We want our own palletizing robot for the firms that build filling and packing lines for paint and plaster. They'd put it at the end of their line and sell it on. It comes as a set: a four-axis arm, a stand that bolts to the floor, and a gripper that takes four pails at once. Plan on 100 sets a year.

It has to carry 180 kg at the flange, gripper included, at 3.15 m reach, and the pails stay upright all the way. The pails are 300 mm across the rim, 370 mm high, up to 20 kg, and arrive rim to rim in a row. They go onto a 1.2 x 1.0 m pallet on the floor, stacked to 1.8 m. I need half a turn each way at the waist, at least 110 deg/s on the arm and 250 deg/s at the tool, repeating within 0.5 mm. Some customers will fit their own gripper, so the flange must be ISO 9409-1-125-6-M10. Drive power at 400 V, 24 V and the signals come from a cabinet we buy in; air is 6 bar. The halls are dusty and run three shifts. If power or air fails, the arm stays up and the pails stay held. After a crash into an end stop, a fitter must get it going again without taking the arm apart. The stand gets 2.3 x 1.9 m of floor, and the whole set must stay under 3 tonnes for the forklift.

Works cost should land near €45,000 without the cabinet. We have machining, grinding, sheet metal, welding, paint and assembly in house, and regular suppliers for castings, forgings, mouldings, extrusions, plating, heat treatment and electronics.

## Design

## What 180 kg at 3.15 m asks for

The flange load is the gripper plus four pails. Four times 20 kg leaves 100 kg for the gripper, so it has to be mostly aluminium. The worst case for the arm is full reach. The worst case for height is carrying a pail over a finished top layer. The pail's bottom hangs about 810 mm below the flange, so the flange must rise to about 1,800 + 810 + 40 = 2,650 mm.

## Keeping the heavy drives at the shoulder

The lower arm is 1,280 mm long and the upper arm 1,350 mm. The shoulder stands 300 mm in front of the waist axis, and the tool axis 280 mm in front of the wrist pivot.

A motor and reducer at the elbow would weigh about 150 kg. At full reach they would add 150 x 9.81 x 1.26 = 1,850 N m to axis 2. That axis already needs about 7,500 N m of its 8,000, so I reject this. Both drives sit at the shoulder, and a 520 mm crank and a push rod turn the upper arm.

A counterweight 0.6 m behind the shoulder would need 7,500 / (9.81 x 0.6) = 1,270 kg and put the set over 3 tonnes. The axis 2 drive therefore holds the whole load.

A driven wrist could keep the pails level, but it needs a fifth motor and reducer. Two levelling rods and a rocker at the elbow do it with castings. They weigh more than the drive would, but suit the cost aim and stay level with the power off.

Bolted to the floor, the flange would rise only to 480 + 1,280 + 1,350 x sin 20° = 2,220 mm. The stand lifts the mounting face to 1,250 mm. A pallet centred 2 m from the waist axis is then within reach at both the bottom and top layers. With the arms 71° forward and 81° down, the flange is there at 1,730 + 417 - 1,333 = 814 mm.

## Torque, axis by axis

The controller keeps the arms within 70° of square, so that no parallelogram folds flat. Reach is then 300 + 1,280 sin 80° + 1,350 cos 10° + 280 = 3,170 mm.

- **Axis 2.** Payload, upper arm, wrist and links come to about 480 kg at the elbow: 480 x 9.81 x 1.26 = 5,930 N m. The lower arm, push rod, pins and harness bring my estimate to 7,500 N m. A 42 N m motor through 230:1 at 0.85 efficiency gives about 8,000 N m, and 17,500 N m at the peak.
- **Axis 3.** Payload and wrist need 273 x 9.81 x 1.35 = 3,600 N m, and the upper arm adds about 500. A smaller drive would do. I use the axis 2 reducer, motor and adapter again, so that we buy and stock one kind.
- **Axis 1.** The inertia at full reach is about 3,700 kg m². The 11,000 N m peak gives 3 rad/s², so 130 deg/s takes about 0.8 s. The reducer's own bearings also take a tilting moment of about 14 kN m, which its supplier must confirm.
- **Axis 4.** Gripper and pails have about 24 kg m². The drive gives 700 N m rated and 2,000 N m peak.

At 130 deg/s the arm motors turn at 130 x 230 / 6 = 4,980 rpm, against 5,000. The tool motor reaches 5,000 rpm at 300 deg/s.

## Castings, and what they ask of the shape

At 100 sets a year, sand castings need only patterns and core boxes, and give hollow beams in one piece. The main links are ductile iron, and the base is cast iron. The beams' side walls are 11 mm in the lower arm and 10 mm in the upper. Draft is mostly 1.5°, and most machined faces get 4 mm of stock.

The push rod loads the crank from one side. With the arm stretched, peak torque puts 17,500 / (0.52 x cos 70°) = 98 kN into the push rod, 181 mm from the middle of the crank's web. The web is therefore up to 59 mm thick, nearly all of the 69 mm between lower arm and frame. The upper levelling rod carries far less and is aluminium, which saves about 17 kg.

The stand is sawn and welded hollow section. Its seats are milled after welding, so the base doesn't bolt down onto a warped plate. Covers and brackets are laser-cut, and shafts are turned and ground.

## Pivots without play

Elbow, wrist and push rod turn on pairs of taper roller bearings. A ground spacer sets each pair's preload, and a lock nut clamps the stack solid. Shafts and sleeves are pressed into the forks with 0.08 mm on the diameter. Lip seals keep the dust out. The levelling rods use sealed self-aligning bearings.

## Stops that give way and can be changed

A fixed stop would cost some of the half turn. Axis 1 therefore has a swinging dog, which a pin pushes against a lug 2 to 3° past half a turn. Axis 2 has the same pin between two lugs. The 50 mm pins stand the drives' peak torque and bend in a crash. Axis 2's is loaded hardest: with the arm's weight, (17,500 + 7,500) / 0.288 = 87 kN act 64 mm from its seat, or 5.6 kN m. It gives way at 7.0, but can keep a slight bend from 4.1. The bent end is sawn off and the rest drawn out from behind. Axis 3 runs onto a steel cup with 4 mm walls at each end of its travel. They bear 17,500 / 0.226 = 77 kN at peak torque and fold at about 150 kN.

## Taking hold of pails that touch

Suction on the lids would hang each pail from its lid. Instead, four hooked fingers per pail go under the rim in the gaps between neighbours. Each claw is turned 50° to the row, so that open fingers of neighbouring claws pass. The hooks open to 337 mm, 18 mm a side clear of the rim.

A 50 mm air cylinder pushes a spider down, and four links shut the fingers. The hooks lie outside the finger pivots, so the pail's weight also pulls them shut. The valve keeps its last position, and a non-return valve traps the air. The frame is aluminium strut profile with a plate above and below. The gripper comes to about 75 kg.

## Cables through a turning waist

Power, signals and air enter at a plate on the back of the base. The harness lies in a loop on the base's bottom cover, which takes up the waist's turning, and rises through a tube of 120 mm bore in the hollow reducer. It branches to the motors, runs inside both arms and arches to the wrist. The tool line is a separate harness, plugged in at the wrist, so a customer's own gripper can replace ours.

## Building and servicing it

Frame, waist reducer and base are joined upside down and set on the stand's locators. Lower arm and crank hang between the frame's cheeks while both reducers go in from outside. The shoulder's motors and the stop pins follow, then the upper arm, the levelling links, the push rod, the wrist and the gripper. Covers, boards and harness come next, then oil. A 10 mm setting pin zeroes axes 1 to 3, and a mark on the flange zeroes axis 4. Hand holes reach the clips inside the arms.

## Check against the brief

- **Reach:** met, 3.17 m against 3.15 m.
- **Payload of 180 kg there:** to be tested. Axis 2 has only about 6% in hand at standstill by my estimate, so the links must be weighed and its motor's heating measured over full cycles. The waist reducer's supplier must also confirm the tilting moment.
- **Pails:** met. (180 - 75) / 4 = 26 kg each, for 20 kg.
- **Upright pails, stack height, half turn:** met by the geometry. The levelling rods match their arms, 1,280 and 1,350 mm; the flange rises to 1,250 + 480 + 1,280 = 3,010 mm at the pallet, where 2,650 will do; the waist turns 180° each way.
- **Speed:** met, 130 and 300 deg/s where 110 and 250 are asked. The motors have almost nothing above that.
- **Repeatability of 0.5 mm:** to be tested.
- **Flange:** met, six M10 on a 125 mm circle, 80 mm bore.
- **Supplies:** met, with 400 V motors, 24 V brakes and valve, and air cylinders and fittings for 10 bar.
- **Dust and three shifts:** seals and gaskets are fitted; life is to be tested.
- **Power or air failure:** met for the arm by calculation. The axis 2 brake holds 80 x 230 = 18,400 N m against about 7,500; axis 3 has the same one. How long the claws hold is to be tested.
- **Crash repair:** missed on axis 1 at full speed. On axes 1 and 2 a bent pin is sawn off and changed from behind. At full speed and full reach axis 1 carries about 9.5 kJ, and its pin can't stop that: at a yield of 335 N/mm² it bends at 335 x 50³ / 6 = 7.0 kN m, so it would have to bend by 9.5 / 7.0 = 1.36 rad, or 78°, and it slips off the dog before that. Before release axis 1 needs a thicker pin, with its seat, the dog and the lugs to match, and a test that it stops the arm at full speed and full reach without harming the reducers or the shoulder's support bearing, as a thicker pin strikes harder. To stop the arm with a bend of only 30° the pin must bend at 9.5 / 0.52 = 18 kN m, which takes about 70 mm, and seat, dog and lugs must then be worked out for (70 / 50)³ = 2.7 times the push. The model still has the 50 mm pin on axis 1, with the seat, dog and lugs that fit it. Axis 2 isn't shown: the 480 kg at its elbow carry 480 x (1.28 x 2.27)² / 2 = 2.0 kJ and its rotor about as much, so its pin bends by some 4.0 / 7.0 = 0.57 rad, or 33°. Whether the lug still holds it then must be worked out, and the pin thickened if not. Axis 3's cups sit close beside the crank, so changing them on the standing robot is to be tested. Axis 4 has no hard stop, only a software limit.
- **Floor space:** met, 2,030 x 1,660 mm over the foot plates, within 2,300 x 1,900.
- **Mass:** met by estimate, about 2,325 kg. Castings that bring the set out 10% heavier would still keep it under 3 tonnes.
- **Works cost of €45,000:** not costed; quotes and our own hours must be added up before release. The shared shoulder drive, the link-levelled wrist, sand castings and the tube stand serve it.

design.py (build123d, millimetres) builds the pieces and their assembly, and ends with product, the parts list, where each made piece names the folder of its shop programs. Its other words: bodies: what moves as one, the first standing still; joins: how the copies of a body hold; joints: a tree, each at 0 in the pose drawn; loops: pins that close a linkage; couples: gears, screws, belts and cables; followers: pushed along until they touch; order: each copy with the way it comes from, and how far; show: about six seconds of the product at work; stands: false if it is held, hung or bolted down; mounted: what a wall, door or bench holds; pushed: stays until it is moved on; yearly: how many are made in a year; spec: the ratings, loads, sizes and flows of such a product; drives: what moves each axis; tools: tool points with their payload; harnesses: wires and cables with their ends, holds and runs, cut to length; tolerances: datums, sizes and fits that matter, by piece. Part 1 of 5:

FILE: design.py
"""Four-axis palletizing robot, 180 kg at 3.15 m, on its pedestal, with a gripper for four pails."""
import functools
import math
from collections import defaultdict, namedtuple

from build123d import *


# The links are drawn in the arm's plane: x to the rear, y up, z along the axes toward the near (left) side.
DRAFT = 1.5  # degrees, sand castings
STOCK = 4  # on machined faces of castings
EDGE_BREAK, BOSS_BREAK = 0.5, 1.5  # chamfers on plates, and round the faced bosses of castings, where the draft takes some of it
BURR_BREAK, TUBE_BREAK = 0.3, 0.2  # sawn ends, and cut pieces too long for the tumbler, are deburred to this by hand

# Axes
MOUNT_HEIGHT = 1250
SHOULDER_OUT, SHOULDER_UP = 300, 815
LOWER_ARM, UPPER_ARM, CRANK = 1280, 1350, 520
TOOL_OUT, TOOL_DOWN = 280, 335
REAR_PIN = (290, 115)  # lower levelling rod, from the shoulder and from the elbow
FRONT_PIN = (-315, 248)  # upper levelling rod, from the elbow and from the wrist
STAND_TURN, GRIPPER_TURN = 25, -30

# Stand: tubes are width, height
PEDESTAL_SPAN, PEDESTAL_DEPTH, PEDESTAL_HEIGHT = 1880, 1510, 980
PEDESTAL_TUBE, RISER_TUBE, POST_TUBE = (140, 140, 6), (100, 60, 5), (140, 100, 6)
FOOT, FOOT_THICK, ANCHOR_PITCH = 290, 25, 220
SILL_SPAN, RISER_SPAN, RISER_DEPTH, SEAT_THICK = 1380, 870, 1250, 25
VENT, SEAT_HOLE, SEAT_PAD = 6, 580, 24  # the waist reducer's screws are reached through the hole

# Base and waist, heights from the mounting face
BASE_WIDTH, BASE_LENGTH, BASE_HEIGHT, BASE_WALL, BASE_RELIEF = 850, 1136, 115, 20, 6
TUNNEL_WIDTH, TUNNEL_HEIGHT = 340, 140
FOOT_BOLT, FOOT_SEAT, LOCATOR = (365, 270), 72, 20
WAIST_SEAT, WAIST_TOP, FLOOR_TOP, SKIRT_FOOT, BELLY = 130, 235, 275, 182, 244
WAIST_MOTOR_OFFSET, WAIST_MOTOR_SEAT = 180, 276
TUBE_BORE, TUBE_LENGTH, TUBE_FLANGE, TUBE_SUNK = 120, 177, 176, 5  # the cable tube
STOP_RADIUS, STOP_LENGTH, STOP_SLEEVE = 345, 90, 72
STOP_PIN, STOP_SEATED, STOP_BOSS, STOP_LOCK = 50, 94, 48, 80  # its lock screw stands so far up the seat
DOG_PIVOT, DOG_SEAT, DOG_THICK, DOG_SWING = 580, 166, 25, 19
DOG_SCREW, DOG_SUNK = (20, 40), 14  # the screw's shoulder is set into the base, and leaves end play for the rolled plate's tolerance
DOG_TIP, DOG_BELLY, DOG_LUG = (275, 15), (185, 34), 32  # reach from the pivot and radius; the lugs' radius
SYNC_PIN, WAIST_SYNC, CRANK_SYNC = 10, (-280, 150), (284, -50)  # at the zero of axes 1 to 3 a setting pin passes through the frame into base, lower arm and crank

# Shoulder, from the arm's middle plane
HUB_FACE, CHEEK_IN, CHEEK_OUT, ADAPTER_RIM, MOTOR_SEAT = 205, 215, 337, 355, 420
LUG_IN, LUG_OUT, LIFTING_EYE = 235, 280, (-275, 157)
POD_RADIUS, POD_FOOT = 260, -450
HUB_RADIUS, DRUM_RADIUS, DRUM_HALF, CRANK_IN, CRANK_OUT, CRANK_HUB = 160, 200, 146, 152, 211, 165
SUPPORT_BORE, SUPPORT_OUTSIDE, SUPPORT_WIDTH = 80, 140, 26  # 6216, between crank and lower arm
STOP_PEG, STOP_PEG_SEAT = (282, -60), -180
STOP_LUGS, STOP_LUG_REACH, STOP_LUG_FACE, STOP_LUG_BACK = (-113, 46), 288, -138, -94  # on the lower arm; they meet the frame's stop pin just past the ends of axis 2
CRANK_STOPS, HEEL, HEEL_REACH = (-21, 121), 50, 226  # where a heel of the crank meets a stop of axis 3, and where that stop's face and axis lie
CRUSH_CUP, CUP_LENGTH, CUP_WALL, CUP_FLOOR, CUP_PAD, ANVIL = 50, 58, 4, 8, 5, (100, 58)
COVER_AT, COVER_SIZE, COVER_WINDOW = (-45, -300), (250, 106), (206, 72)
BUTTONS_AT, BUTTONS_SIZE, BUTTONS_WINDOW, BUTTON_PITCH = (-11, -398), (192, 70), (140, 44), 34
NEAR_PORT, FAR_PORT, PORT = (135, -325), (-120, -363), 62  # the motors' cables leave the cheeks here
COVER_THICK, LID_THICK, GASKET, GASKET_SQUEEZED = 2, 4, 2, 1.7  # the board room's lids are stiff enough to squeeze their gaskets between the screws

# Pivots: bearing bore, outside, width, cup width, cone width, journal under the seal, seal width, nut width, nut outside, its pitch
Pivot = namedtuple("Pivot", "bore outside width cup cone journal seal nut nut_outside pitch")
LARGE = Pivot(60, 110, 23.75, 19, 22, 80, 10, 11, 80, 2)  # 30212, KMK 12
SMALL = Pivot(40, 80, 19.75, 16, 18, 50, 8, 11, 58, 1.5)  # 30208, KMK 8
# Half widths of the link inside, of the gap in the fork, of the fork, and over the bearings' cones
Fork = namedtuple("Fork", "hub gap face cones")
ELBOW, WRIST, ROD_FORK = Fork(90, 98, 152, 76), Fork(75, 82, 126, 63), Fork(45, 52, 92, 33)
ROCKER_IN, ROCKER_OUT, ROCKER_CONES = 158, 275, (172, 250)
EYE_MIDDLE, EYE_HALF, EYE_RADIUS, EYE_CIRCLE = 175, 25, 59, 98  # both levelling rods lie on the far side
PIN_BOSS = 38  # radius of the bosses that the rods' pins are pressed into
EYE_BEARING, EYE_SHOULDER, PIN_REACH = 28, 6, 50  # sealed spherical roller bearing BS2-2208
EYE_SPIGOT, EYE_GUIDE, EYE_RECESS = 30, 5, (70, 3)  # the pin's end, the width of the ring that it runs in, and that ring's seat in the cap
PRESS, PIN_PRESS, LIGHT_PRESS, RING_PRESS, SOFT_PRESS = 0.08, 0.05, 0.03, 0.02, 0.09  # interference on the diameter: shafts, sleeves and pins, locators, outer rings, inner rings, caps
SLIP, SLIDE = 0.04, 0.01  # play on the diameter: pilots; the ground lands under bearings, sleeves and seals
LOCK_SCREW, LOCK_LENGTH, LOCK_DOG, LOCK_GROOVE = 12, 25, (8.5, 6), (11, 3)  # a set screw secures each pressed shaft and each stop pin, its dog in a groove
CORD, GROOVE = 4, (5.4, 3)  # O-rings
NOTCH = 250  # depth of the lower arm's fork

# Beams: place along the link, two edges, half width
LOWER_ARM_ROWS = [(20, -186, 140, 138), (130, -200, 88, 139), (240, -208, 48, 140), (400, -206, 34, 140), (560, -192, 26, 140), (720, -172, 30, 140),
                  (880, -152, 54, 140), (1040, -128, 84, 140), (1160, -108, 96, 140), (1280, -78, 80, 140)]
UPPER_ARM_ROWS = [(-1350, -56, 58, 68), (-1250, -58, 90, 70), (-1100, -38, 122, 74), (-950, -18, 148, 78), (-780, 2, 175, 82), (-620, 20, 197, 84),
                  (-460, 34, 216, 84), (-320, 42, 231, 84), (-200, 38, 243, 84), (-100, 12, 253, 84), (0, -8, 262, 84), (90, -4, 263, 84),
                  (180, 6, 236, 84), (260, 16, 184, 84), (330, 20, 128, 84), (420, 8, 94, 84), (520, -50, 76, 84)]
# The crank's rows: place, far and near side, under and top side
CRANK_ROWS = [(196, 158, 204, -175, 32), (250, 118, 206, -150, 28), (305, 36, 200, -120, 26), (370, -66, 150, -102, 34), (445, -86, 96, -86, 48), (520, -84, 84, -62, 58)]
CRANK_HOLLOW = [(285, 112, 178, -100, 8), (360, 6, 132, -78, 12), (410, -34, 86, -62, 22), (455, -36, 40, -44, 30)]
LOWER_WALL, UPPER_WALL = 11, 10
ARM_WINDOW = [(-106, 632, 30), (-62, 632, 28), (-36, 862, 28), (-66, 860, 30), (-78, 740, 48)]
ARM_SLOTS = [((-1229, 8), (-1119, 24), 22), ((-892, 66), (-791, 78), 31), ((-231, 140), (-22, 152), 30)]
LOWER_POSTS, LOWER_BOSSES = [(-97, 527), (-100, 388)], [(-81, 484), (-89, 432), (-55, 269), (-135, 258)]
UPPER_POST, UPPER_CLIP = (-417, 147), (-1047, 7)
UPPER_BOSSES = [(-964, 77), (-416, 92), (-330, 159), (-330, 104), (52, 125), (120, 129)]
POST_LENGTH, POST = 48, 16  # they carry the harness's clips

# Wrist, heights from its pivot
RING_RADIUS, RING_TOP, TOOL_FACE = 142, -160, -283
FLANGE_DISC = 210
FLANGE_CIRCLE, FLANGE_RIM, FLANGE_BORE, FLANGE_PIN = 125, 160, 80, 10  # ISO 9409-1-125-6-M10

# Servo motors: square, length, end cover, spigot, screw circle, screw, flange, shaft with its length and key, pinion and its reach, power socket, bearings
Motor = namedtuple("Motor", "square length cover spigot circle screw flange shaft stub key pinion reach socket bearing")
ARM_MOTOR = Motor(236, 340, 95, 180, 280, 16, 24, 38, 55, 10, 35, 89, 40, (45, 100, 25))
WAIST_MOTOR = Motor(200, 230, 66, 130, 235, 12, 20, 28, 40, 8, 40, 57, 40, (35, 80, 21))  # short, so that the crank clears it while its stop folds
TOOL_MOTOR = Motor(140, 235, 75, 110, 165, 10, 14, 22, 32, 6, 20, 50, 20, (25, 62, 17))

# Two-stage cycloidal reducers, lengths from the output face
Reducer = namedtuple("Reducer", "case pilot carrier journal spigot hollow length front race flange case_circle case_count case_screw circle screw clock gears ratio motor")
ARM_REDUCER = Reducer(464, 380, 340, 310, 190, 0, 125, 26, 22, (80, 115), 424, 16, 16, 260, 20, 90, 90, 230, ARM_MOTOR)
WAIST_REDUCER = Reducer(570, 470, 430, 410, 180, 138, 145, 32, 18, (60, 105), 525, 16, 16, 360, 16, 60, 80, 160, WAIST_MOTOR)
TOOL_REDUCER = Reducer(262, 204, 194, 160, 120, 0, 72, 24, 11, (10, 58), 238, 12, 10, 168, 10, 60, 50, 100, TOOL_MOTOR)

# Gripper
NECK, TOP_PLATE, RAIL_HEIGHT, RAIL_WIDTH, DECK = 55, 20, 90, 45, 10
GRIPPER_LENGTH, GRIPPER_WIDTH, TOP_LENGTH = 1220, 560, 400
CLAW_PITCH, CLAW_TURN = 300, 50  # a little off the diagonal, so that the open fingers of neighbouring claws pass each other
CLAW_BODY, CLAW_LENGTH, CLAW_FLANGE, CLAW_RIM = 120, 190, 220, 15
CLAW_BORE, CLAW_ROOF, CLAW_BOSS, CLAW_PILOT = 82, -7, 9.5, 100
FINGER_THICK, FINGER_PIVOT, FINGER_PIN = 32, (49, -110), (26, -32)  # the pivot in the claw, the link's pin in the finger
SPIDER_PIN, SPIDER_THICK, SPIDER_ARM, STROKE = (24, -174), 20, 28, 25
LINK_THICK, LINK_WIDTH, LINK_SLOT, LINK_SCREW = 12, 19, 13, 30
STEM, GUIDE_BUSH, GUIDE_TUBE, GUIDE_FLANGE, GUIDE_SPAN = 25, (32, 25), 46, 15, (-135, -25)  # the spider's stem slides in two bushes between these heights


# ---------------------------------------------------------------- shapes that castings are made of
LOW = (Align.CENTER, Align.CENTER, Align.MIN)
CENTRE = [(0, 0)]


def polar(radius, angle, centre=(0, 0)):
    return centre[0] + radius * math.cos(math.radians(angle)), centre[1] + radius * math.sin(math.radians(angle))


def ring(circle, count, start=0.0, centre=(0, 0)):
    return [polar(circle / 2, start + 360 * k / count, centre) for k in range(count)]


def grid(length, width, centre=(0, 0)):
    return [(centre[0] + sx * length / 2, centre[1] + sy * width / 2) for sx, sy in ((-1, -1), (1, -1), (1, 1), (-1, 1))]


def moved(spots, by):
    return [(x + by[0], y + by[1]) for x, y in spots]


def oblong(centre, size, radius):
    return [(x, y, radius) for x, y in grid(size[0] - 2 * radius, size[1] - 2 * radius, centre)]


def contour(circles):
    """The face inside a belt laid anticlockwise round circles (x, y, radius); a negative radius is a hollow."""
    if len(circles) == 1:
        return Face(Wire.make_circle(circles[0][2], Plane(circles[0][:2])))
    following = circles[1:] + circles[:1]
    normals = [math.degrees(math.atan2(b[1] - a[1], b[0] - a[0]) - math.acos((a[2] - b[2]) / math.dist(a[:2], b[:2]))) for a, b in zip(circles, following)]
    edges = []
    for k, (a, b) in enumerate(zip(circles, following)):
        sweep = (normals[k] - normals[k - 1]) % 360 - (360 if a[2] < 0 else 0)
        edges.append(Edge.make_three_point_arc(*(polar(a[2], normals[k - 1] + sweep * share, a) for share in (0, 0.5, 1))))
        edges.append(Edge.make_line(polar(a[2], normals[k], a), polar(b[2], normals[k], b)))
    return Face(Wire(edges))


def slab(circles, foot, top, edge=0, draft=DRAFT, plane=Plane.XY):
    """A contour drawn from foot to top with draft, its top edge rounded."""
    with BuildPart() as piece:
        for level, lean in ((foot, 0), (top, abs(top - foot) * math.tan(math.radians(draft)))):
            with BuildSketch(plane.offset(level)):
                add(contour([(x, y, radius - lean) for x, y, radius in circles]))
        loft(ruled=True)
        if edge:
            fillet(piece.faces().sort_by(Axis(plane.origin, plane.z_dir))[-1 if top > foot else 0].edges(), edge)
    return piece.part


def twin(circles, half, edge=0, middle=0):
    """A slab to both sides of a parting plane."""
    with BuildPart() as piece:
        add(slab(circles, middle, middle + half, edge))
        mirror(about=Plane.XY.offset(middle))
    return piece.part


def beam(sections, edge, draft=DRAFT):
    """A loft through sections (plane, two edges at the parting, depth under it, height over it), drafted and with round corners."""
    slope = math.tan(math.radians(draft))
    with BuildPart() as piece:
        for plane, a0, a1, low, high in sections:
            with BuildSketch(plane) as section:
                Polygon((a0, 0), (a0 - low * slope, low), (a1 + low * slope, low), (a1, 0), (a1 - high * slope, high), (a0 + high * slope, high), align=None)
                fillet([v for v in section.vertices() if abs(v.Y) > 1], edge)
        loft()
    return piece.part


def turned(profile, plane=Plane.XY):
    """A profile of (radius, height) revolved about the plane's normal."""
    with BuildPart() as piece:
        with BuildSketch(Plane(plane.origin, plane.x_dir, -plane.y_dir)):
            with BuildLine():
                Polyline(*profile, close=True)
            make_face()
        revolve(axis=Axis(plane.origin, plane.z_dir))
    return piece.part


def annulus(inside, outside, foot, top):
    return turned([(inside / 2, foot), (outside / 2, foot), (outside / 2, top), (inside / 2, top)])


def side(up, level=0.0, centre=(0, 0, 0)):
    """The plane of a face that looks along the axis named, at that coordinate."""
    axis, sign = "XYZ".index(up[1]), 1 if up[0] == "+" else -1
    origin = [level if k == axis else centre[k] for k in range(3)]
    return Plane(tuple(origin), (0, 1, 0) if axis == 0 else (1, 0, 0), tuple(sign * (k == axis) for k in range(3)))


# ---------------------------------------------------------------- machined features
# Each lies on a face that looks along "up" at the coordinate "level"; its spots are the other two coordinates.
PITCH = {3: 0.5, 4: 0.7, 5: 0.8, 6: 1.0, 8: 1.25, 10: 1.5, 12: 1.75, 16: 2.0, 20: 2.5, 24: 3.0}
CLEARANCE = {3: 3.4, 4: 4.5, 5: 5.5, 6: 6.6, 8: 9, 10: 11, 12: 13.5, 16: 17.5, 20: 22, 24: 28}
DRILL_POINT = math.tan(math.radians(31))
Cut = namedtuple("Cut", "kind name up level spots d depth hollow pitch lead cone line corner", defaults=(0, 0, 0, 90, False, 0))


def seat(name, up, level, spots, d, clear=STOCK + 1, hollow=0):
    """A faced circle, or a rectangle if d is two sizes; all is cleared to some height above it."""
    return Cut("seat", name, up, level, spots, d, clear, hollow)


def bore(name, up, level, spots, d, depth, hollow=0, lead=1.0, cone=90, line=False):
    return Cut("bore", name, up, level, spots, d, depth, hollow, 0, lead, cone, line)


def broken(name, up, level, spots, d, corner=0, lead=BOSS_BREAK, kind="rim"):
    """The chamfer round a face ("rim") or round an opening in it ("window"): a circle, or a rounded rectangle if d is two sizes."""
    return Cut(kind, name, up, level, spots, d, lead + 0.5, lead=lead, corner=corner)


def plate_edges(thickness, size, corner, windows):
    """The outline of a cut plate and its windows (spots, size, corner), broken on both sides."""
    lead = EDGE_BREAK + (SEAT_THICK - SEAT_PAD if thickness == SEAT_THICK else 0)  # the seat plate's chamfer reaches below its milled seats
    return [cut for face in (("-Z", 0), ("+Z", thickness)) for cut in (
        *(broken("WINDOW", *face, *window, lead, "window") for window in windows), broken("OUTLINE", *face, CENTRE, size, corner, lead))]


def chamfer_line(cut, depth):
    """The circles that a broken edge runs round, so far under its face."""
    grown = (depth - cut.lead) * (1 if cut.kind == "rim" else -1)
    return [(x, y, radius + grown) for x, y, radius in (oblong((0, 0), cut.d, cut.corner) if cut.corner else [(0, 0, cut.d / 2)])]


def plate_blank(thickness, size, corner, windows, holes=()):
    with BuildPart() as blank:
        with BuildSketch():
            RectangleRounded(*size, corner)
            for spots, across, radius in (*windows, *holes):
                with Locations(*spots):
                    if radius:
                        RectangleRounded(*across, radius, mode=Mode.SUBTRACT)
                    else:
                        Circle(across / 2, mode=Mode.SUBTRACT)
        extrude(amount=thickness)
    return blank.part


def fork_bore(name, spot, fork, d, boss):
    """Both cheeks of a fork, faced and bored each from its side, and then honed in line."""
    sides = [(up, hand * fork.face, [spot]) for up, hand in (("-Z", -1), ("+Z", 1))]
    return [*(seat(name, *face, boss, hollow=d - 14) for face in sides), *(bore(name, *face, d, fork.face - fork.gap + 2, d - 14, line=True) for face in sides)]


def lock_level(fork):
    return (fork.gap + fork.face) / 2 - 3


def dog_groove(level, d):
    """The foot, width and root of the groove for a lock screw's dog."""
    return [(level - LOCK_GROOVE[0] / 2, LOCK_GROOVE[0], d - 2 * LOCK_GROOVE[1])]


def lock_holes(up, spot, fork, pivot, boss):
    """The way of a lock screw, from the rim of a fork's near cheek into its bore"""
    along, across = spot if up == "+X" else spot[::-1]
    spots, thread = [(across, lock_level(fork))], LOCK_LENGTH - LOCK_GROOVE[1]
    return [drilled("LOCK SCREW", up, along + boss, spots, CLEARANCE[LOCK_SCREW], boss - pivot.journal / 2 - thread, BOSS_BREAK),
            tapped("LOCK SCREW", up, along + pivot.journal / 2 + thread, spots, LOCK_SCREW, thread + 5)]


def hub_bores(name, spots, fork, pivot, boss):
    """A hub's two faces, each with the seat of a seal and of a taper roller bearing's cup; the two seats are ground in line."""
    sides = [(up, hand * fork.hub, spots) for up, hand in (("-Z", -1), ("+Z", 1))]
    return [*(seat(name, *face, boss, hollow=pivot.outside - 18) for face in sides),
            *(bore(name + " BEARING", *face, pivot.outside - LIGHT_PRESS, fork.hub - fork.cones + pivot.width, pivot.outside - 18, line=True) for face in sides)]


def drilled(name, up, level, spots, d, depth, sink=0):
    return Cut("drill", name, up, level, spots, d, depth, 0, 0, sink)


def reamed(name, up, level, spots, d, depth, lead=0.5):
    return Cut("ream", name, up, level, spots, d, depth, 0, 0, lead)


def tapped(name, up, level, spots, d, depth, pitch=0, sink=0):
    return Cut("tap", name, up, level, spots, d, depth, 0, pitch or PITCH[d], sink)


def clamp_holes(up, level, spots, depth=2):
    """They stay open, so their mouths are countersunk. Without a depth, this is only the far mouth of holes drilled from the other side."""
    return drilled("CLAMPING", up, level, spots, CLEARANCE[6], depth, EDGE_BREAK)


def mouths(cut):
    """The place of each hole of a feature, its z axis out of the metal."""
    axis = "XYZ".index(cut.up[1])
    return [side(cut.up, cut.level, (*spot[:axis], 0, *spot[axis:])).location for spot in cut.spots]


def hollows(cuts):
    """The room that the features take out of a piece."""
    rooms = []
    for cut in cuts:
        if cut.kind == "window":
            room = slab(chamfer_line(cut, 0), 0, -cut.depth, draft=45)
        elif cut.kind == "rim":
            room = slab(chamfer_line(cut, 2 * cut.depth + 0.1), 0, -cut.depth, draft=45) - slab(chamfer_line(cut, cut.depth), -cut.depth, 0, draft=45)
        elif isinstance(cut.d, tuple):
            room = slab(oblong((0, 0), cut.d, min(12, min(cut.d) / 2 - 0.5)), 0, cut.depth, draft=0)
        else:
            r, floor = cut.d / 2, -cut.depth
            mouth = [(0, 0), (r + cut.lead, 0), (r, -cut.lead / math.tan(math.radians(cut.cone / 2)))] if cut.lead else [(0, 0), (r, 0)]
            pilot, end = round((cut.d - cut.pitch) * 20) / 40, floor - 3 * cut.pitch
            room = turned({"seat": [(0, 0), (r, 0), (r, cut.depth), (0, cut.depth)],
                           "bore": [*mouth, (r, floor), (0, floor)],
                           "tap": [*mouth, (r, floor), (pilot, floor), (pilot, end), (0, end - pilot * DRILL_POINT)]}.get(cut.kind, [*mouth, (r, floor), (0, floor - r * DRILL_POINT)]))
        rooms += [place * room for place in mouths(cut)]
    return rooms


def point(place, *offset):
    return [round(value, 3) for value in (place * Pos(*offset)).position]


def threads(cuts):
    return [{"male": False, "d": cut.d, "pitch": cut.pitch, "from": point(place), "to": point(place, 0, 0, -cut.depth)} for cut in cuts if cut.kind == "tap" for place in mouths(cut)]


def stepped(start, *lands, lead=0.5, inside=False):
    """The line of a shaft or a bore through lands (diameter, height where it ends), with its outer corners chamfered."""
    line, way = [], -1 if inside else 1
    for k, (d, end) in enumerate(lands):
        for height, other, along in ((start, k - 1, 1), (end, k + 1, -1)):
            proud = d and (other not in range(len(lands)) or way * (d - lands[other][0]) > 3 * lead)
            line += [(d / 2 - way * lead, height), (d / 2, height + along * lead)][::along] if proud else [(d / 2, height)]
        start = end
    return line


def lathe_part(outside, inside=None):
    return turned([*outside, *(inside or [(0, outside[0][1]), (0, outside[-1][1])])[::-1]])


# ---------------------------------------------------------------- pedestal and riser, MIG welded
LEG_LENGTH = PEDESTAL_HEIGHT - PEDESTAL_TUBE[1] - FOOT_THICK
SILL_TOP = PEDESTAL_HEIGHT + RISER_TUBE[1]
HEAD_FOOT = MOUNT_HEIGHT - SEAT_PAD - RISER_TUBE[1]
Tube = namedtuple("Tube", "width height wall length mitre bolts", defaults=[()])
BOLT_TIPS = [(hand * FOOT_BOLT[1], (RISER_SPAN - RISER_TUBE[0]) / 2 - FOOT_BOLT[0]) for hand in (1, -1)]  # room for the foot bolts' tips
TUBES = {"Pedestal leg": Tube(*PEDESTAL_TUBE, LEG_LENGTH, 0),
         "Pedestal span": Tube(*PEDESTAL_TUBE, PEDESTAL_SPAN - PEDESTAL_TUBE[0], 45),
         "Pedestal side": Tube(*PEDESTAL_TUBE, PEDESTAL_DEPTH - PEDESTAL_TUBE[0], 45),
         "Pedestal bearer": Tube(*PEDESTAL_TUBE, PEDESTAL_SPAN - 2 * PEDESTAL_TUBE[0], 0),
         "Riser sill": Tube(*RISER_TUBE, SILL_SPAN - RISER_TUBE[0], 45),
         "Riser side": Tube(*RISER_TUBE, RISER_DEPTH - RISER_TUBE[0], 45),
         "Riser post": Tube(*POST_TUBE, HEAD_FOOT - SILL_TOP, 0),
         "Riser head": Tube(*RISER_TUBE, RISER_SPAN - RISER_TUBE[0], 45),
         "Riser bearer": Tube(*RISER_TUBE, RISER_DEPTH - RISER_TUBE[0], 45, BOLT_TIPS)}
CORNERS = [(1, 1), (-1, 1), (-1, -1), (1, -1)]
FOOT_PAIRS = [[(sx * x, sy * y) for x, y in (FOOT_BOLT, FOOT_BOLT[::-1])] for sx, sy in CORNERS]
FOOT_BOLTS = [spot for pair in FOOT_PAIRS for spot in pair]
FOOT_PADS = [(sx * sum(FOOT_BOLT) / 2, sy * sum(FOOT_BOLT) / 2) for sx, sy in CORNERS]
LOCATORS, FOOT_FACING = FOOT_PADS[::2], 246
SEAT_PLATE_SHAPE = SEAT_THICK, (RISER_SPAN, RISER_DEPTH), 4, [(CENTRE, SEAT_HOLE, 0)]
SEAT_PLATE_CUTS = [clamp_holes("+Z", SEAT_THICK, grid(600, 980) + grid(300, 700) + grid(640, 300), SEAT_THICK + 1),
                   seat("FEET", "+Z", SEAT_PAD, FOOT_PADS, FOOT_FACING, 2), broken("FEET", "+Z", SEAT_THICK, FOOT_PADS, FOOT_FACING, lead=BURR_BREAK, kind="window"),
                   tapped("FOOT BOLTS", "+Z", SEAT_PAD, FOOT_BOLTS, 24, SEAT_PAD + 6), reamed("LOCATORS", "+Z", SEAT_PAD, LOCATORS, LOCATOR, 17)]


def tube_holes(tube):
    return [drilled("VENT", "-Z", -tube.height / 2, CENTRE, VENT, tube.wall + 2, EDGE_BREAK), drilled("FOOT BOLTS", "+Z", tube.height / 2, tube.bolts, CLEARANCE[24], tube.wall + 2)]


def make_tube(tube):
    """Along x; the length is that of its middle line, and a mitre makes the +y side the short one."""
    with BuildPart() as piece:
        with BuildSketch(Plane.YZ):
            RectangleRounded(tube.width, tube.height, 2 * tube.wall)
            RectangleRounded(tube.width - 2 * tube.wall, tube.height - 2 * tube.wall, tube.wall, mode=Mode.SUBTRACT)
        extrude(amount=tube.length / 2 + tube.width, both=True)
        for end in (1, -1):
            saw_cut = Plane((end * tube.length / 2, 0, 0), z_dir=(end, math.tan(math.radians(tube.mitre)), 0))
            split(bisect_by=saw_cut, keep=Keep.BOTTOM)
            fillet(piece.faces().filter_by(saw_cut).sort_by_distance(saw_cut.origin)[0].edges(), TUBE_BREAK)
        add(hollows(tube_holes(tube)), mode=Mode.SUBTRACT)
    return piece.part


def make_foot_plate():
    with BuildPart() as plate:
        with BuildSketch():
            RectangleRounded(FOOT, FOOT, 6)
            with Locations(*grid(ANCHOR_PITCH, ANCHOR_PITCH), (0, 0)):  # M20 floor anchors and a drain
                Circle(13, mode=Mode.SUBTRACT)
        extrude(amount=FOOT_THICK)
    return plate.part


def make_seat_plate():
    with BuildPart() as plate:
        add(plate_blank(*SEAT_PLATE_SHAPE))
        add(hollows(plate_edges(*SEAT_PLATE_SHAPE)), mode=Mode.SUBTRACT)
        add(hollows(SEAT_PLATE_CUTS), mode=Mode.SUBTRACT)
    return plate.part


# ---------------------------------------------------------------- base
SIDES = (("+Z", 1), ("-Z", -1))


def case_screws(reducer):
    return ring(reducer.case_circle, reducer.case_count, 180 / reducer.case_count)


def carrier_screws(reducer):
    """Four in each of the carrier's three posts."""
    return [polar(reducer.circle / 2, reducer.clock + 120 * post + 20 * k - 30) for post in range(3) for k in range(4)]


BASE_HALF = BASE_WIDTH / 2
BASE_REAR = BASE_LENGTH - BASE_HALF
TUNNEL_MIDDLE, TUNNEL_ROOM, BASE_POST, BASE_HEADS = 72, (270, 96), (480, 26), 75
TUNNEL_ROOF = TUNNEL_MIDDLE + TUNNEL_ROOM[1] / 2
PANEL_SIZE, PANEL_THICK, PANEL_SCREWS = (324, 122), 6, [(x, y) for x in (-150, 150) for y in (-42, 0, 42)]
BASE_CLAMPS = [(sx * x, sy * y) for sx, sy in CORNERS for x, y in ((325, 125), (190, 370))]  # clamping holes
BASE_COVER, BASE_COVER_SCREWS, ACCESS_PLUG = SEAT_HOLE - 4, ring(536, 4, 45), 24  # the cover comes off through the seat plate
EARTH_BAR, EARTH_STUDS = BASE_REAR - 36, [(y, TUNNEL_ROOF - 18) for y in (-88, -66, -44, 44, 66)]  # cast under the tunnel's roof, a screw for each conductor
DOG_LUG_AT, DOG_LUG_TOP = polar(DOG_BELLY[1] + DOG_LUG, 90 - DOG_SWING, polar(DOG_BELLY[0], 180 - DOG_SWING, (DOG_PIVOT, 0))), DOG_SEAT + DOG_THICK + 4
BASE_CUTS = [
    seat("FEET", "-Z", 0, FOOT_PADS, 236),
    reamed("LOCATORS", "-Z", 0, LOCATORS, LOCATOR + SLIP, 26),
    seat("REDUCER SCREWS", "-Z", BASE_HEADS, case_screws(WAIST_REDUCER), 32),
    seat("REDUCER SEAT", "+Z", WAIST_SEAT, CENTRE, WAIST_REDUCER.case + 12, hollow=446),
    bore("REDUCER PILOT", "+Z", WAIST_SEAT, CENTRE, WAIST_REDUCER.pilot, 44, 446),
    drilled("REDUCER SCREWS", "+Z", WAIST_SEAT, case_screws(WAIST_REDUCER), CLEARANCE[16], 60),
    seat("FOOT BOLTS", "+Z", FOOT_SEAT, FOOT_BOLTS, 50),
    drilled("FOOT BOLTS", "+Z", FOOT_SEAT, FOOT_BOLTS, CLEARANCE[24], FOOT_SEAT + 2),
    seat("STOP DOG", "+Z", DOG_SEAT, [(DOG_PIVOT, 0)], 70, 38),
    bore("STOP DOG", "+Z", DOG_SEAT, [(DOG_PIVOT, 0)], DOG_SCREW[0] + 0.2, DOG_SUNK, lead=0.5),
    tapped("STOP DOG", "+Z", DOG_SEAT - DOG_SUNK, [(DOG_PIVOT, 0)], 16, DOG_SEAT - DOG_SUNK - TUNNEL_ROOF + 6),
    drilled("CABLE POST", "+Z", TUNNEL_HEIGHT, [BASE_POST], CLEARANCE[8], 24),
    tapped("ACCESS PLUG", "-Z", BASE_RELIEF, [BASE_POST], ACCESS_PLUG, 22, 1.5),  # the driver's way to the clip on that post
    tapped("BASE COVER", "-Z", BASE_RELIEF, BASE_COVER_SCREWS, 6, 16),
    tapped("EARTH", "+X", EARTH_BAR, EARTH_STUDS, 6, 10),
    reamed("SYNC", "+Z", BASE_HEIGHT, [WAIST_SYNC], SYNC_PIN, 14),
    tapped("CONNECTOR PLATE", "+X", BASE_REAR, [(x, y + TUNNEL_MIDDLE) for x, y in PANEL_SCREWS], 6, 14),
    clamp_holes("+Z", BASE_HEIGHT, BASE_CLAMPS, BASE_WALL + 3),
]


def base_outline(inset=0):
    return [(sx * x, sy * y, 60 - inset) for sx, sy in CORNERS for x, y in ((BASE_HALF - 60, 275), (275, BASE_HALF - 60))[::sx * sy]]


@functools.cache
def base_body():
    with BuildPart() as body:
        add([slab(base_outline(), BASE_RELIEF, BASE_HEIGHT, 12),
             slab([(0, 0, WAIST_REDUCER.case / 2 + 3)], BASE_HEIGHT - 10, WAIST_SEAT + STOCK),
             slab(oblong((BASE_REAR - 150, 0), (340, TUNNEL_WIDTH), 14), BASE_RELIEF, TUNNEL_HEIGHT, 8),  # cable tunnel
             slab([(DOG_PIVOT, 0, 33)], TUNNEL_HEIGHT - 5, DOG_SEAT + STOCK),
             *[slab([(DOG_LUG_AT[0], hand * DOG_LUG_AT[1], DOG_LUG + 4), (385, hand * 195, DOG_LUG)], BASE_RELIEF, DOG_LUG_TOP, 4) for hand in (1, -1)],  # the dog swings between these
             *[slab([(*spot, 48) for spot in pair], BASE_RELIEF, -STOCK) for pair in FOOT_PAIRS]])
        add([slab([(*spot, 33) for spot in pair], BASE_HEIGHT + 1, FOOT_SEAT + STOCK, 4, 2) for pair in FOOT_PAIRS], mode=Mode.SUBTRACT)
    return body.part


@functools.cache
def base_core():
    with BuildPart() as core:
        add(slab(base_outline(BASE_WALL), BASE_RELIEF, BASE_HEIGHT - BASE_WALL, 8))
        add([slab([(0, 0, 310)], BASE_HEIGHT, 0),
             *[slab([(*spot, 58) for spot in pair], BASE_HEIGHT, 0) for pair in FOOT_PAIRS],
             *[slab([(*polar(270, angle), 12), (*polar(440, angle), 12)], BASE_HEIGHT, 0) for angle in range(45, 360, 45)]], mode=Mode.SUBTRACT)  # ring wall, corners, ribs
        add([slab([(0, 0, 232)], BASE_RELIEF, WAIST_SEAT + 50, 4),
             slab([(0, 0, 287)], BASE_RELIEF, BASE_HEADS - STOCK, 4),
             slab(oblong((311, 0), (242, 110), 12), BASE_RELIEF, 78, 8),
             slab(oblong((0, 56), (104, 60), 12), BASE_HALF - 30, BASE_HALF + 20, 0, 0, Plane.YZ),
             slab([(0, 0, 385)], BASE_RELIEF, -30, 4),
             slab(oblong((0, TUNNEL_MIDDLE), TUNNEL_ROOM, 14), BASE_REAR + 10, BASE_HALF + 5, 8, 0, Plane.YZ),
             slab(oblong((BASE_REAR + 30, 0), (110, TUNNEL_WIDTH + 14), 12), BASE_RELIEF, TUNNEL_HEIGHT + 10, 4).split(Plane.YZ.offset(BASE_REAR))])
        add([*[slab([(x, y, 18), (1.12 * x, 1.12 * y, 22)], BASE_HEADS, BASE_RELIEF) for x, y in BASE_COVER_SCREWS],
             *[slab(oblong((hand * 66, TUNNEL_ROOF), (68, 56), 8), EARTH_BAR - 24, EARTH_BAR, 0, 0, Plane.YZ) for hand in (1, -1)]], mode=Mode.SUBTRACT)
    return core.part


def make_base():
    with BuildPart() as base:
        add(base_body())
        add(base_core(), mode=Mode.SUBTRACT)
        add(hollows(BASE_CUTS), mode=Mode.SUBTRACT)
    return base.part


def make_base_cover():
    """It shuts the base from below, and the harness's loop lies on it"""
    with BuildPart() as cover:
        with BuildSketch():
            Circle(BASE_COVER / 2)
            with Locations(*BASE_COVER_SCREWS):
                Circle(CLEARANCE[6] / 2, mode=Mode.SUBTRACT)
        extrude(amount=COVER_THICK)
    return cover.part


def stop_dog_blank():
    """The frame's stop pin swings it aside, so that axis 1 is stopped only past half a turn each way; its tip stays well inside the pin's circle, so it is always pushed on a flank"""
    belly = (-DOG_BELLY[0], 0, DOG_BELLY[1])
    with BuildPart() as dog:
        with BuildSketch():
            add(contour([(-DOG_TIP[0], 0, DOG_TIP[1]), belly, (0, 0, 32), belly]))
            Circle(DOG_SCREW[0] / 2 + 0.5, mode=Mode.SUBTRACT)
        extrude(amount=DOG_THICK)
    return dog.part


def make_stop_dog():
    with BuildPart() as dog:
        add(stop_dog_blank())
        chamfer(dog.faces().filter_by(Axis.Z).edges(), BURR_BREAK)
    return dog.part


STOP_PIN_LINE = stepped(-STOP_SEATED - 6, (STOP_PIN + 6, -STOP_SEATED), (STOP_PIN - SLIP, STOP_LENGTH), lead=1.5)
STOP_PIN_CUTS, STOP_PIN_GROOVE = [tapped("PULLER", "-Z", STOP_PIN_LINE[0][1], CENTRE, 12, 20)], dog_groove(-STOP_LOCK, STOP_PIN)
CABLE_TUBE_LINES = (stepped(-TUBE_LENGTH, (WAIST_REDUCER.hollow - 0.8, 0), (TUBE_FLANGE, TUBE_SUNK - 0.5), lead=1),
                    stepped(-TUBE_LENGTH, (TUBE_BORE, TUBE_SUNK - 0.5), lead=2, inside=True))
TUBE_O_RING, TUBE_GROOVES, TUBE_ROOT = 131, (-14, 8 - TUBE_LENGTH), WAIST_REDUCER.hollow - 2 * GROOVE[1]


def make_stop_pin():
    """Of ductile steel: in a crash it takes the energy by bending before its seat yields. The bent end is then sawn off, and the rest drawn out backward."""
    return make_shaft(STOP_PIN_LINE, STOP_PIN_CUTS, STOP_PIN_GROOVE)


def make_cable_tube():
    """It turns with the frame, and its two O-rings keep the waist reducer's oil out of the cables' way"""
    with BuildPart() as tube:
        add(lathe_part(*CABLE_TUBE_LINES))
        add([annulus(TUBE_ROOT, WAIST_REDUCER.hollow, foot, foot + GROOVE[0]) for foot in TUBE_GROOVES], mode=Mode.SUBTRACT)
    return tube.part


CABLE_POST_LINE, CABLE_POST_CUTS = stepped(-POST_LENGTH, (POST, 0), lead=1), [tapped("SCREW", "+Z", 0, CENTRE, 8, 20), tapped("CLIP", "-Z", -POST_LENGTH, CENTRE, 6, 13)]


def make_cable_post():
    with BuildPart() as post:
        add(lathe_part(CABLE_POST_LINE))
        add(hollows(CABLE_POST_CUTS), mode=Mode.SUBTRACT)
    return post.part


POWER_AT, POWER_CUT_OUT, POWER_HOLES = (0, -8), (112, 35), grid(130, 32)  # heavy-duty bulkhead housing, size 24 B
SOCKETS_AT, AIR_AT, EARTH_AT, EARTH_WASHER = [(-112, -14), (98, -26)], (105, 14), (-118, 30), 0.7
SOCKET_THREAD, SOCKET_BACK = 16, 24  # the M12 sockets are moulded on their cables, and come with the harness
CONNECTOR_PLATE_SHAPE = PANEL_THICK, PANEL_SIZE, 8, [([POWER_AT], POWER_CUT_OUT, 2)]
CONNECTOR_PLATE_HOLES = [(PANEL_SCREWS, CLEARANCE[6], 0), (SOCKETS_AT, SOCKET_THREAD + 0.4, 0)]
CONNECTOR_PLATE_CUTS = [tapped("POWER SOCKET", "+Z", PANEL_THICK, moved(POWER_HOLES, POWER_AT), 4, PANEL_THICK),
                        tapped("AIR UNION", "+Z", PANEL_THICK, [AIR_AT], 16, PANEL_THICK, 1.5), tapped("EARTH", "+Z", PANEL_THICK, [EARTH_AT], 6, PANEL_THICK)]


def cover_sheet(size, corner, thickness, screws, window=None, holes=(), screw=6):
    with BuildPart() as sheet:
        with BuildSketch():
            RectangleRounded(*size, corner)
            if window:
                RectangleRounded(*window, 10, mode=Mode.SUBTRACT)
            for spots, d in [(screws, CLEARANCE[screw]), *holes]:
                with Locations(*spots):
                    Circle(d / 2, mode=Mode.SUBTRACT)
        extrude(amount=thickness)
    return sheet.part


def make_connector_plate():
    with BuildPart() as plate:
        add(plate_blank(*CONNECTOR_PLATE_SHAPE, CONNECTOR_PLATE_HOLES))
        add(hollows(plate_edges(*CONNECTOR_PLATE_SHAPE) + CONNECTOR_PLATE_CUTS), mode=Mode.SUBTRACT)
    return plate.part


def make_connector_gasket():
    return cover_sheet(PANEL_SIZE, 8, GASKET, PANEL_SCREWS, TUNNEL_ROOM)


# ---------------------------------------------------------------- turning frame
WAIST_AT = (SHOULDER_OUT, 0)
WAIST_PLANE = side("+Y", -SHOULDER_UP, (SHOULDER_OUT, 0, 0))
FLOOR, CARRIER_SEAT, MOTOR_PAD = FLOOR_TOP - SHOULDER_UP, WAIST_TOP - SHOULDER_UP, WAIST_MOTOR_SEAT - SHOULDER_UP
WAIST_MOTOR_AT, WAIST_PLINTH = (SHOULDER_OUT + WAIST_MOTOR_OFFSET, 0), ((WAIST_MOTOR.square + 6,) * 2, 22)
REDUCER_SEAT = HUB_FACE + ARM_REDUCER.flange[0]
PIN_FACE = EYE_MIDDLE + EYE_HALF + PIN_REACH
COVER_SCREWS, BUTTONS_SCREWS = [(57 * k, y) for k in range(-2, 3) for y in (-44, 44)], [(-83, 0), (83, 0), *[(56 * k, y) for k in (-1, 0, 1) for y in (-28.5, 28.5)]]
YOKE_SCREWS = [(SHOULDER_OUT - 12, -98), (SHOULDER_OUT - 12, 98)]
SLOT_AT, BOARD_SLOT, BRAKE_HOLE, GROMMET = (COVER_AT[0], -287), (196, 36), 44, 10  # in the near cheek's inner wall
WAIST_PLUGS = [(225, -130), (225, 130)]  # filler and vent; the drain is under the reducer
COVER_PAD, FAR_WALL = ((-45, -345), (290, 200)), 34
CHEEK_ROOM = [(-194, -195, 14), (-147, POD_FOOT + 42, 22), (142, POD_FOOT + 42, 22), (192, -196, 14), (0, 0, -258)]
FLOOR_CLAMPS = [polar(247, hand * angle, WAIST_AT) for angle in (35, 55, 72, 130, 150, 170) for hand in (1, -1)]  # clamping holes
CHEEK_CLAMPS, LUG_CLAMPS = [(-284, 50), (-252, -135), (-268, -45)], [(305, 30), (265, -155)]  # clamping holes
ANVIL_FACE = HEEL - CUP_PAD - CUP_LENGTH
CRANK_STOP_CUTS = [tapped("AXIS 3 STOPS", up, ANVIL_FACE, [(-HEEL_REACH, (CRANK_IN + CRANK_OUT) / 2)], 10, 26) for up in ("+X", "+Y")]
STOP_PEG_BACK = STOP_PEG_SEAT - STOP_SEATED
STOP_LOCK_CUTS = [tapped("STOP PIN'S LOCK", "+X", x + STOP_BOSS, [spot], LOCK_SCREW, STOP_BOSS - STOP_PIN / 2 + 5)
                  for x, spot in ((SHOULDER_OUT - STOP_RADIUS, (BELLY + STOP_LOCK - SHOULDER_UP, 0)), (STOP_PEG[0], (STOP_PEG[1], STOP_PEG_SEAT - STOP_LOCK)))]
CHEEK_POST = (20, -386)  # inside the far cheek, for the clip of motor 2's cable
FLOOR_SYNC, LOWER_SYNC, SYNC_EAR = (SHOULDER_OUT + WAIST_SYNC[0], -WAIST_SYNC[1]), polar(STOP_LUG_REACH, STOP_LUGS[0]), CHEEK_IN + 26
RATING_PLATE, RATING_PLANE = (24, 200), Plane((-291.5, -62, -(LUG_IN + LUG_OUT) / 2), (0, 0, 1), (*polar(1, 191), 0))  # on the far cheek's front edge


def motor_screws(motor, centre=(0, 0)):
    return ring(motor.circle, 4, 45, centre)


def pin_bore(up, level, spots):
    return [seat("ROD PINS", up, level, spots, 80, hollow=36), bore("ROD PINS", up, level, spots, SMALL.journal, 40, 36)]


FRAME_CUTS = [
    *[cut for up, hand in SIDES for cut in (
        seat("REDUCER SEAT", up, hand * REDUCER_SEAT, CENTRE, ARM_REDUCER.case + 6, hollow=366),
        bore("REDUCER PILOT", up, hand * REDUCER_SEAT, CENTRE, ARM_REDUCER.pilot, 32, 366),
        tapped("REDUCER SCREWS", up, hand * REDUCER_SEAT, case_screws(ARM_REDUCER), 16, 37),
        clamp_holes(up, hand * LUG_OUT, CHEEK_CLAMPS, LUG_OUT - LUG_IN + 3))],
    *[clamp_holes(up, -hand * LUG_IN, CHEEK_CLAMPS) for up, hand in SIDES],
    seat("COVERS", "+Z", CHEEK_OUT, [COVER_PAD[0]], COVER_PAD[1]),
    tapped("BOARD COVER", "+Z", CHEEK_OUT, moved(COVER_SCREWS, COVER_AT), 6, 13),
    tapped("BUTTON PLATE", "+Z", CHEEK_OUT, moved(BUTTONS_SCREWS, BUTTONS_AT), 4, 12),
    *pin_bore("-Z", -PIN_FACE, [REAR_PIN]),
    broken("ROD PIN", "-Z", -PIN_FACE, [REAR_PIN], 2 * PIN_BOSS),
    clamp_holes("-Z", 3 - PIN_FACE, LUG_CLAMPS, 33),
    drilled("CABLE POST", "-Z", -CHEEK_IN - FAR_WALL, [CHEEK_POST], CLEARANCE[8], FAR_WALL + 3),
    drilled("PILOT", "-Z", STOP_PEG_BACK, [STOP_PEG], STOP_PIN - 0.5, STOP_SEATED + 2),
    bore("AXIS 2 STOP", "-Z", STOP_PEG_BACK, [STOP_PEG], STOP_PIN, STOP_SEATED + 2, STOP_PIN),
    *STOP_LOCK_CUTS,
    *CRANK_STOP_CUTS,
    reamed("SYNC", "-Y", BELLY - SHOULDER_UP, [FLOOR_SYNC], SYNC_PIN, FLOOR_TOP - BELLY + 3),
    reamed("SYNC", "-Z", -CHEEK_IN - FAR_WALL, [LOWER_SYNC], SYNC_PIN, FAR_WALL + 3),
    reamed("SYNC", "+Z", SYNC_EAR, [CRANK_SYNC], SYNC_PIN, SYNC_EAR - CHEEK_IN + 3),
    drilled("SYNC MOUTH", "+Y", FLOOR, [FLOOR_SYNC], SYNC_PIN - 0.2, 2, EDGE_BREAK),
    drilled("SYNC MOUTH", "+Z", -CHEEK_IN, [LOWER_SYNC], SYNC_PIN - 0.2, 2, EDGE_BREAK),
    seat("CARRIER SEAT", "-Y", CARRIER_SEAT, [WAIST_AT], WAIST_REDUCER.carrier + 10, hollow=116),
    bore("CARRIER SPIGOT", "-Y", CARRIER_SEAT, [WAIST_AT], WAIST_REDUCER.spigot, 10, 116),
    tapped("CARRIER SCREWS", "-Y", CARRIER_SEAT, moved(carrier_screws(WAIST_REDUCER), WAIST_AT), 16, 27),
    drilled("PILOT", "-Y", BELLY - SHOULDER_UP, [(SHOULDER_OUT - STOP_RADIUS, 0)], STOP_PIN - 0.5, STOP_SEATED + 2),
    bore("AXIS 1 STOP", "-Y", BELLY - SHOULDER_UP, [(SHOULDER_OUT - STOP_RADIUS, 0)], STOP_PIN, STOP_SEATED + 2, STOP_PIN),
    seat("CABLE TUBE", "+Y", FLOOR - TUBE_SUNK, [WAIST_AT], TUBE_FLANGE + 2, 15, 116),
    bore("CABLE TUBE", "+Y", FLOOR - TUBE_SUNK, [WAIST_AT], WAIST_REDUCER.hollow, 29, 116, 2, 60),  # with a lead-in for its O-rings
    tapped("OIL PLUGS", "+Y", FLOOR, WAIST_PLUGS, 16, 16, 1.5),
    drilled("OIL WAYS", "+Y", FLOOR, WAIST_PLUGS, 10, FLOOR_TOP - WAIST_TOP + 1),
    seat("MOTOR SEAT", "+Y", MOTOR_PAD, [WAIST_MOTOR_AT], (WAIST_MOTOR.square + 14,) * 2),
    broken("MOTOR SEAT", "+Y", MOTOR_PAD, [WAIST_MOTOR_AT], *WAIST_PLINTH, lead=0.8),
    broken("CABLE TUBE", "+Y", MOTOR_PAD, [WAIST_AT], TUBE_FLANGE + 2, kind="window"),
    bore("MOTOR SPIGOT", "+Y", MOTOR_PAD, [WAIST_MOTOR_AT], WAIST_MOTOR.spigot, 9, 50),
    tapped("MOTOR SCREWS", "+Y", MOTOR_PAD, motor_screws(WAIST_MOTOR, WAIST_MOTOR_AT), 12, 24),
    tapped("CABLE YOKE", "+Y", FLOOR, YOKE_SCREWS, 8, 20),
    clamp_holes("+Y", FLOOR, FLOOR_CLAMPS, 50),
]


def tub_outline(front, half, rear):
    """The frame's floor in plan: round about the waist, square under the cheeks."""
    return [(0, 0, rear), (-130, half - 48, 48), (front + 50, half - 52, 50), (front + 192, 0, 200), (front + 50, 52 - half, 50), (-130, 48 - half, 48)]

@functools.cache
def frame_body():
    with BuildPart() as body:
        for height, plan in ((BELLY, (-310, 295, 292)), (FLOOR_TOP - 4, (-400, 301, 296)), (368, (-468, 328, 298)), (392, (-476, 330, 298))):
            with BuildSketch(WAIST_PLANE.offset(height)):
                add(contour(tub_outline(*plan)))
        loft(ruled=True)
        add(slab(tub_outline(-438, 316, 297), 328, 308, 2, plane=WAIST_PLANE).split(Plane.YZ.offset(-60), Keep.BOTTOM))  # ledge round the bow
        add([slab([(170, -380, 20), (335, FLOOR + 80, 80), (700, FLOOR + 20, 20), (700, -380, 20)], -400, 400, draft=0),
             slab([(-118, -425, 24), (-56, FLOOR + 36, 36), (700, FLOOR + 20, 20), (700, -330, 20), (-122, -330, 20)], -CHEEK_IN, CHEEK_IN, draft=0),
             twin([(-112, -470, 20), (-50, -520, 20), (235, -526, 14), (150, -474, 20)], 280, 10)], mode=Mode.SUBTRACT)
        skirt = WAIST_REDUCER.case / 2
        add([turned([(0, WAIST_TOP - STOCK), (skirt - 26, WAIST_TOP - STOCK), (skirt - 18, WAIST_TOP - 12), (skirt - 16, SKIRT_FOOT), (skirt, SKIRT_FOOT), (skirt, BELLY + 5), (0, BELLY + 5)], WAIST_PLANE),
             slab([(-STOP_RADIUS, 0, STOP_BOSS)], BELLY, BELLY + STOP_SEATED, 6, plane=WAIST_PLANE),
             slab(oblong((WAIST_MOTOR_OFFSET, 0), *WAIST_PLINTH), FLOOR_TOP - 5, WAIST_MOTOR_SEAT + STOCK, plane=WAIST_PLANE),
             slab([(*REAR_PIN, 54), (60, 60, 160), (140, -360, 36), (*STOP_PEG, STOP_BOSS + 4)], -CHEEK_IN - 2, 3 - PIN_FACE, 8),  # lug of the levelling rod
             slab([(*REAR_PIN, PIN_BOSS)], -CHEEK_IN - 10, -PIN_FACE - STOCK),
             slab([(*STOP_PEG, STOP_BOSS)], -CHEEK_IN - 10, STOP_PEG_SEAT, 3),
             slab([(*STOP_PEG, STOP_BOSS - 4), (238, 10, 18), (220, -112, 18)], -CHEEK_IN - 20, STOP_PEG_BACK, 3),
             slab([(*CRANK_SYNC, 16), (CRANK_SYNC[0] - 36, CRANK_SYNC[1], 26)], CHEEK_IN, SYNC_EAR, 3)])
        for hand in (1, -1):
            add([slab([(0, 0, POD_RADIUS), (-147, POD_FOOT + 42, 42), (142, POD_FOOT + 42, 42)], hand * CHEEK_IN, hand * CHEEK_OUT, 10),
                 twin([(*LIFTING_EYE, 56), (-188, POD_FOOT + 40, 34), (-20, 10, 232)], (LUG_OUT - LUG_IN) / 2, 9, hand * (LUG_IN + LUG_OUT) / 2)])
            add([turned([(0, hand * 200), (240, hand * 200), (239, hand * 228), (235, hand * 232), (193, hand * 232), (192, hand * 255), (186, hand * 261), (185, hand * (REDUCER_SEAT + STOCK)), (236, hand * (REDUCER_SEAT + STOCK)),
                         (239, hand * 350), (0, hand * 350)]),
                 slab([(-212, -128, 12), (-202, -180, 12), (-120, -120, 12)], hand * 214, hand * 232, 4),
                 slab([(*LIFTING_EYE, 26)], hand * 300, hand * 220)], mode=Mode.SUBTRACT)
        add([*[slab(oblong((ANVIL_FACE - ANVIL[0] / 2, -HEEL_REACH)[::hand], ANVIL[::hand], 4), LUG_IN + 5, CRANK_IN + 2, draft=0) for hand in (1, -1)],
             slab(oblong((0, 0), (RATING_PLATE[0] + 2, RATING_PLATE[1] + 4), 2), -8, 0, draft=0, plane=RATING_PLANE)])
        add([slab(CHEEK_ROOM, CHEEK_IN + 18, CHEEK_OUT - 22, 8),  # room for the boards
             slab(oblong(COVER_AT, COVER_WINDOW, 10), CHEEK_OUT + 1, CHEEK_OUT - 40, draft=0),
             slab(oblong(BUTTONS_AT, BUTTONS_WINDOW, 10), CHEEK_OUT + 1, CHEEK_OUT - 40, draft=0),
             *[slab(hole, CHEEK_IN - 1, CHEEK_IN + 30) for hole in (oblong(SLOT_AT, BOARD_SLOT, 16), [(*BUTTONS_AT, BRAKE_HOLE / 2)])]], mode=Mode.SUBTRACT)
        add(slab([(*NEAR_PORT, PORT / 2 + 12), (NEAR_PORT[0] + 30, NEAR_PORT[1], PORT / 2 + 10)], CHEEK_IN + 10, CHEEK_OUT - 14))  # walls the port off from that room
        add([slab([(*NEAR_PORT, PORT / 2)], CHEEK_OUT + 1, CHEEK_IN - 1, draft=0),
             slab(CHEEK_ROOM, -CHEEK_OUT - 1, -CHEEK_IN - FAR_WALL, 8),  # pocket in the far cheek
             slab([(*FAR_PORT, PORT / 2)], -CHEEK_IN - 40, 1 - CHEEK_IN, draft=0),
             *[slab([hole], WAIST_TOP - 10, BELLY + 62, draft=0, plane=WAIST_PLANE) for hole in ((0, 0, 59), (WAIST_MOTOR_OFFSET, 0, 26))],
             slab([(*REAR_PIN, 21)], -PIN_FACE - 10, -CHEEK_IN),
             slab([(*STOP_PEG, 21)], STOP_PEG_BACK - 1, STOP_PEG_SEAT + 1),
             slab([(-STOP_RADIUS, 0, 21)], BELLY - 1, BELLY + STOP_SEATED + 2, plane=WAIST_PLANE)], mode=Mode.SUBTRACT)
    return body.part


def make_frame():
    with BuildPart() as frame:
        add(frame_body())
        add(hollows(FRAME_CUTS), mode=Mode.SUBTRACT)
    return frame.part


CRUSH_CUP_LINES = stepped(0, (CRUSH_CUP, CUP_LENGTH)), [(CLEARANCE[10] / 2, 0), (CLEARANCE[10] / 2, CUP_FLOOR), (CRUSH_CUP / 2 - CUP_WALL, CUP_FLOOR), (CRUSH_CUP / 2 - CUP_WALL, CUP_LENGTH)]


def make_crush_cup():
    """It bears the peak torque of axis 3. In a crash its wall folds at about 150 kN and takes the axis's energy in 25 mm, and it is renewed"""
    return lathe_part(*CRUSH_CUP_LINES)


ADAPTER_FOOT = HUB_FACE + ARM_REDUCER.flange[1]
DRAIN_PLUG, FILL_PLUG = (0, -145), (0, 145)
ADAPTER_CLAMPS = ring(ARM_REDUCER.case_circle, 4, 45)  # clamping holes
ADAPTER_CUTS = [
    seat("JOINT FACE", "-Z", ADAPTER_FOOT, CENTRE, ARM_REDUCER.case + 6, hollow=338),
    bore("REDUCER PILOT", "-Z", ADAPTER_FOOT, CENTRE, ARM_REDUCER.pilot, 11, 338),
    seat("MOTOR SEAT", "+Z", MOTOR_SEAT, CENTRE, 366, hollow=160),
    bore("MOTOR SPIGOT", "+Z", MOTOR_SEAT, CENTRE, ARM_MOTOR.spigot, 10, 160),
    bore("RING OF SCREWS", "+Z", ADAPTER_RIM, case_screws(ARM_REDUCER), 26, 12, lead=0),
    drilled("RING OF SCREWS", "+Z", ADAPTER_RIM, case_screws(ARM_REDUCER), CLEARANCE[16], 36),
    tapped("MOTOR SCREWS", "+Z", MOTOR_SEAT, motor_screws(ARM_MOTOR), 16, 30),
    tapped("DRAIN PLUG", "+Z", MOTOR_SEAT, [DRAIN_PLUG], 36, 20, 1.5),
    tapped("FILL PLUG", "+Z", MOTOR_SEAT, [FILL_PLUG], 16, 16, 1.5),
    drilled("CLAMPING", "+Z", MOTOR_SEAT + STOCK, [DRAIN_PLUG, FILL_PLUG], 8, 62),  # these become the oil ways
    clamp_holes("+Z", ADAPTER_RIM, ADAPTER_CLAMPS, 42),
]


@functools.cache
def adapter_body():
    with BuildPart() as body:
        add([slab([(0, 0, ARM_REDUCER.case / 2)], ADAPTER_FOOT - STOCK, ADAPTER_RIM, 4), slab([(0, 0, 193)], ADAPTER_RIM, MOTOR_SEAT + STOCK, 8, 10)])
        fillet(body.edges().filter_by_position(Axis.Z, ADAPTER_RIM, ADAPTER_RIM).filter_by(GeomType.CIRCLE).sort_by(SortBy.RADIUS)[0], 5)
        add(slab([(0, DRAIN_PLUG[1] - 22, 38), (0, DRAIN_PLUG[1] + 50, 90)], ADAPTER_RIM - 1, MOTOR_SEAT - 2, 6, 4))  # the drain's lobe
    return body.part


def adapter_core():
    return turned([(0, ADAPTER_FOOT - 35), (172, ADAPTER_FOOT - 35), (174, ADAPTER_FOOT - STOCK), (171, 361), (163, 374), (112, 380), (100, 398), (85, 402), (83, MOTOR_SEAT + STOCK), (0, MOTOR_SEAT + STOCK)])


def make_motor_adapter():
    with BuildPart() as adapter:
        add(adapter_body())
        add(adapter_core(), mode=Mode.SUBTRACT)
        add(hollows(ADAPTER_CUTS), mode=Mode.SUBTRACT)
    return adapter.part


BOARD_SIZE, BOARD_THICK, BOARD_SCREWS, STANDOFF = (196, 62), 1.6, [(x, y) for x in (-92, 0, 92) for y in (-26, 26)], 12
BRAKE_BOARD_SIZE, BUTTON_DEPTH, BUTTON_PINS = (132, 38), 26, 4.8
BUTTON_SPOTS = [((k - 1.5) * BUTTON_PITCH, -10) for k in range(4)]
BREATHER_AT, TEST_PLUG_AT, VENT_THREAD = (-42, 5), (-17, 3), 8  # the board room is leak-tested through the plugged hole
BOARD_SOCKETS = {5: (-82, 13), 4: (-58, 13), 1: (-24, 13), 3: (10, 13), 2: (44, 13)}  # pin 1 of the serial line's and the resolvers' sockets
BOARD_CABLES = {socket: (-x - (5 if socket == 5 else 10), 0, 5.9 if socket > 3 else 6.5) for socket, (x, _) in BOARD_SOCKETS.items()}  # each in line with its plug
TRUNK, BRANCH, HOSE = 33, 19, 28  # what the P-clips close round
BRAKE_CABLE, MOTOR_CABLES, SQUEEZE = (0, 3, 15.8), [(8, 0, HOSE), (-17, 0, 6.5)], 1


def slit_grommet(outline, cables):
    """Slit to each cable (x, y, d), so that it goes on after the plugs have passed; its seat squeezes the slits shut"""
    with BuildPart() as grommet:
        with BuildSketch():
            add(contour([(x, y, radius + SQUEEZE) for x, y, radius in outline]))
            for x, y, d in cables:
                with Locations((x, y)):
                    Circle(d / 2, mode=Mode.SUBTRACT)
                    Rectangle(0.4, BRAKE_HOLE, align=(Align.CENTER, Align.MAX), mode=Mode.SUBTRACT)
        extrude(amount=GROMMET)
    return grommet.part


def make_board_grommet():
    return slit_grommet(oblong((0, 0), BOARD_SLOT, 16), BOARD_CABLES.values())


def make_brake_grommet():
    return slit_grommet([(0, 0, BRAKE_HOLE / 2)], [BRAKE_CABLE])


def make_motor_grommet():
    return slit_grommet([(0, 0, PORT / 2)], MOTOR_CABLES)


def make_board_cover():
    return cover_sheet(COVER_SIZE, 8, LID_THICK, COVER_SCREWS, holes=[(BOARD_SCREWS, 4.2), ([BREATHER_AT, TEST_PLUG_AT], 12.2)])
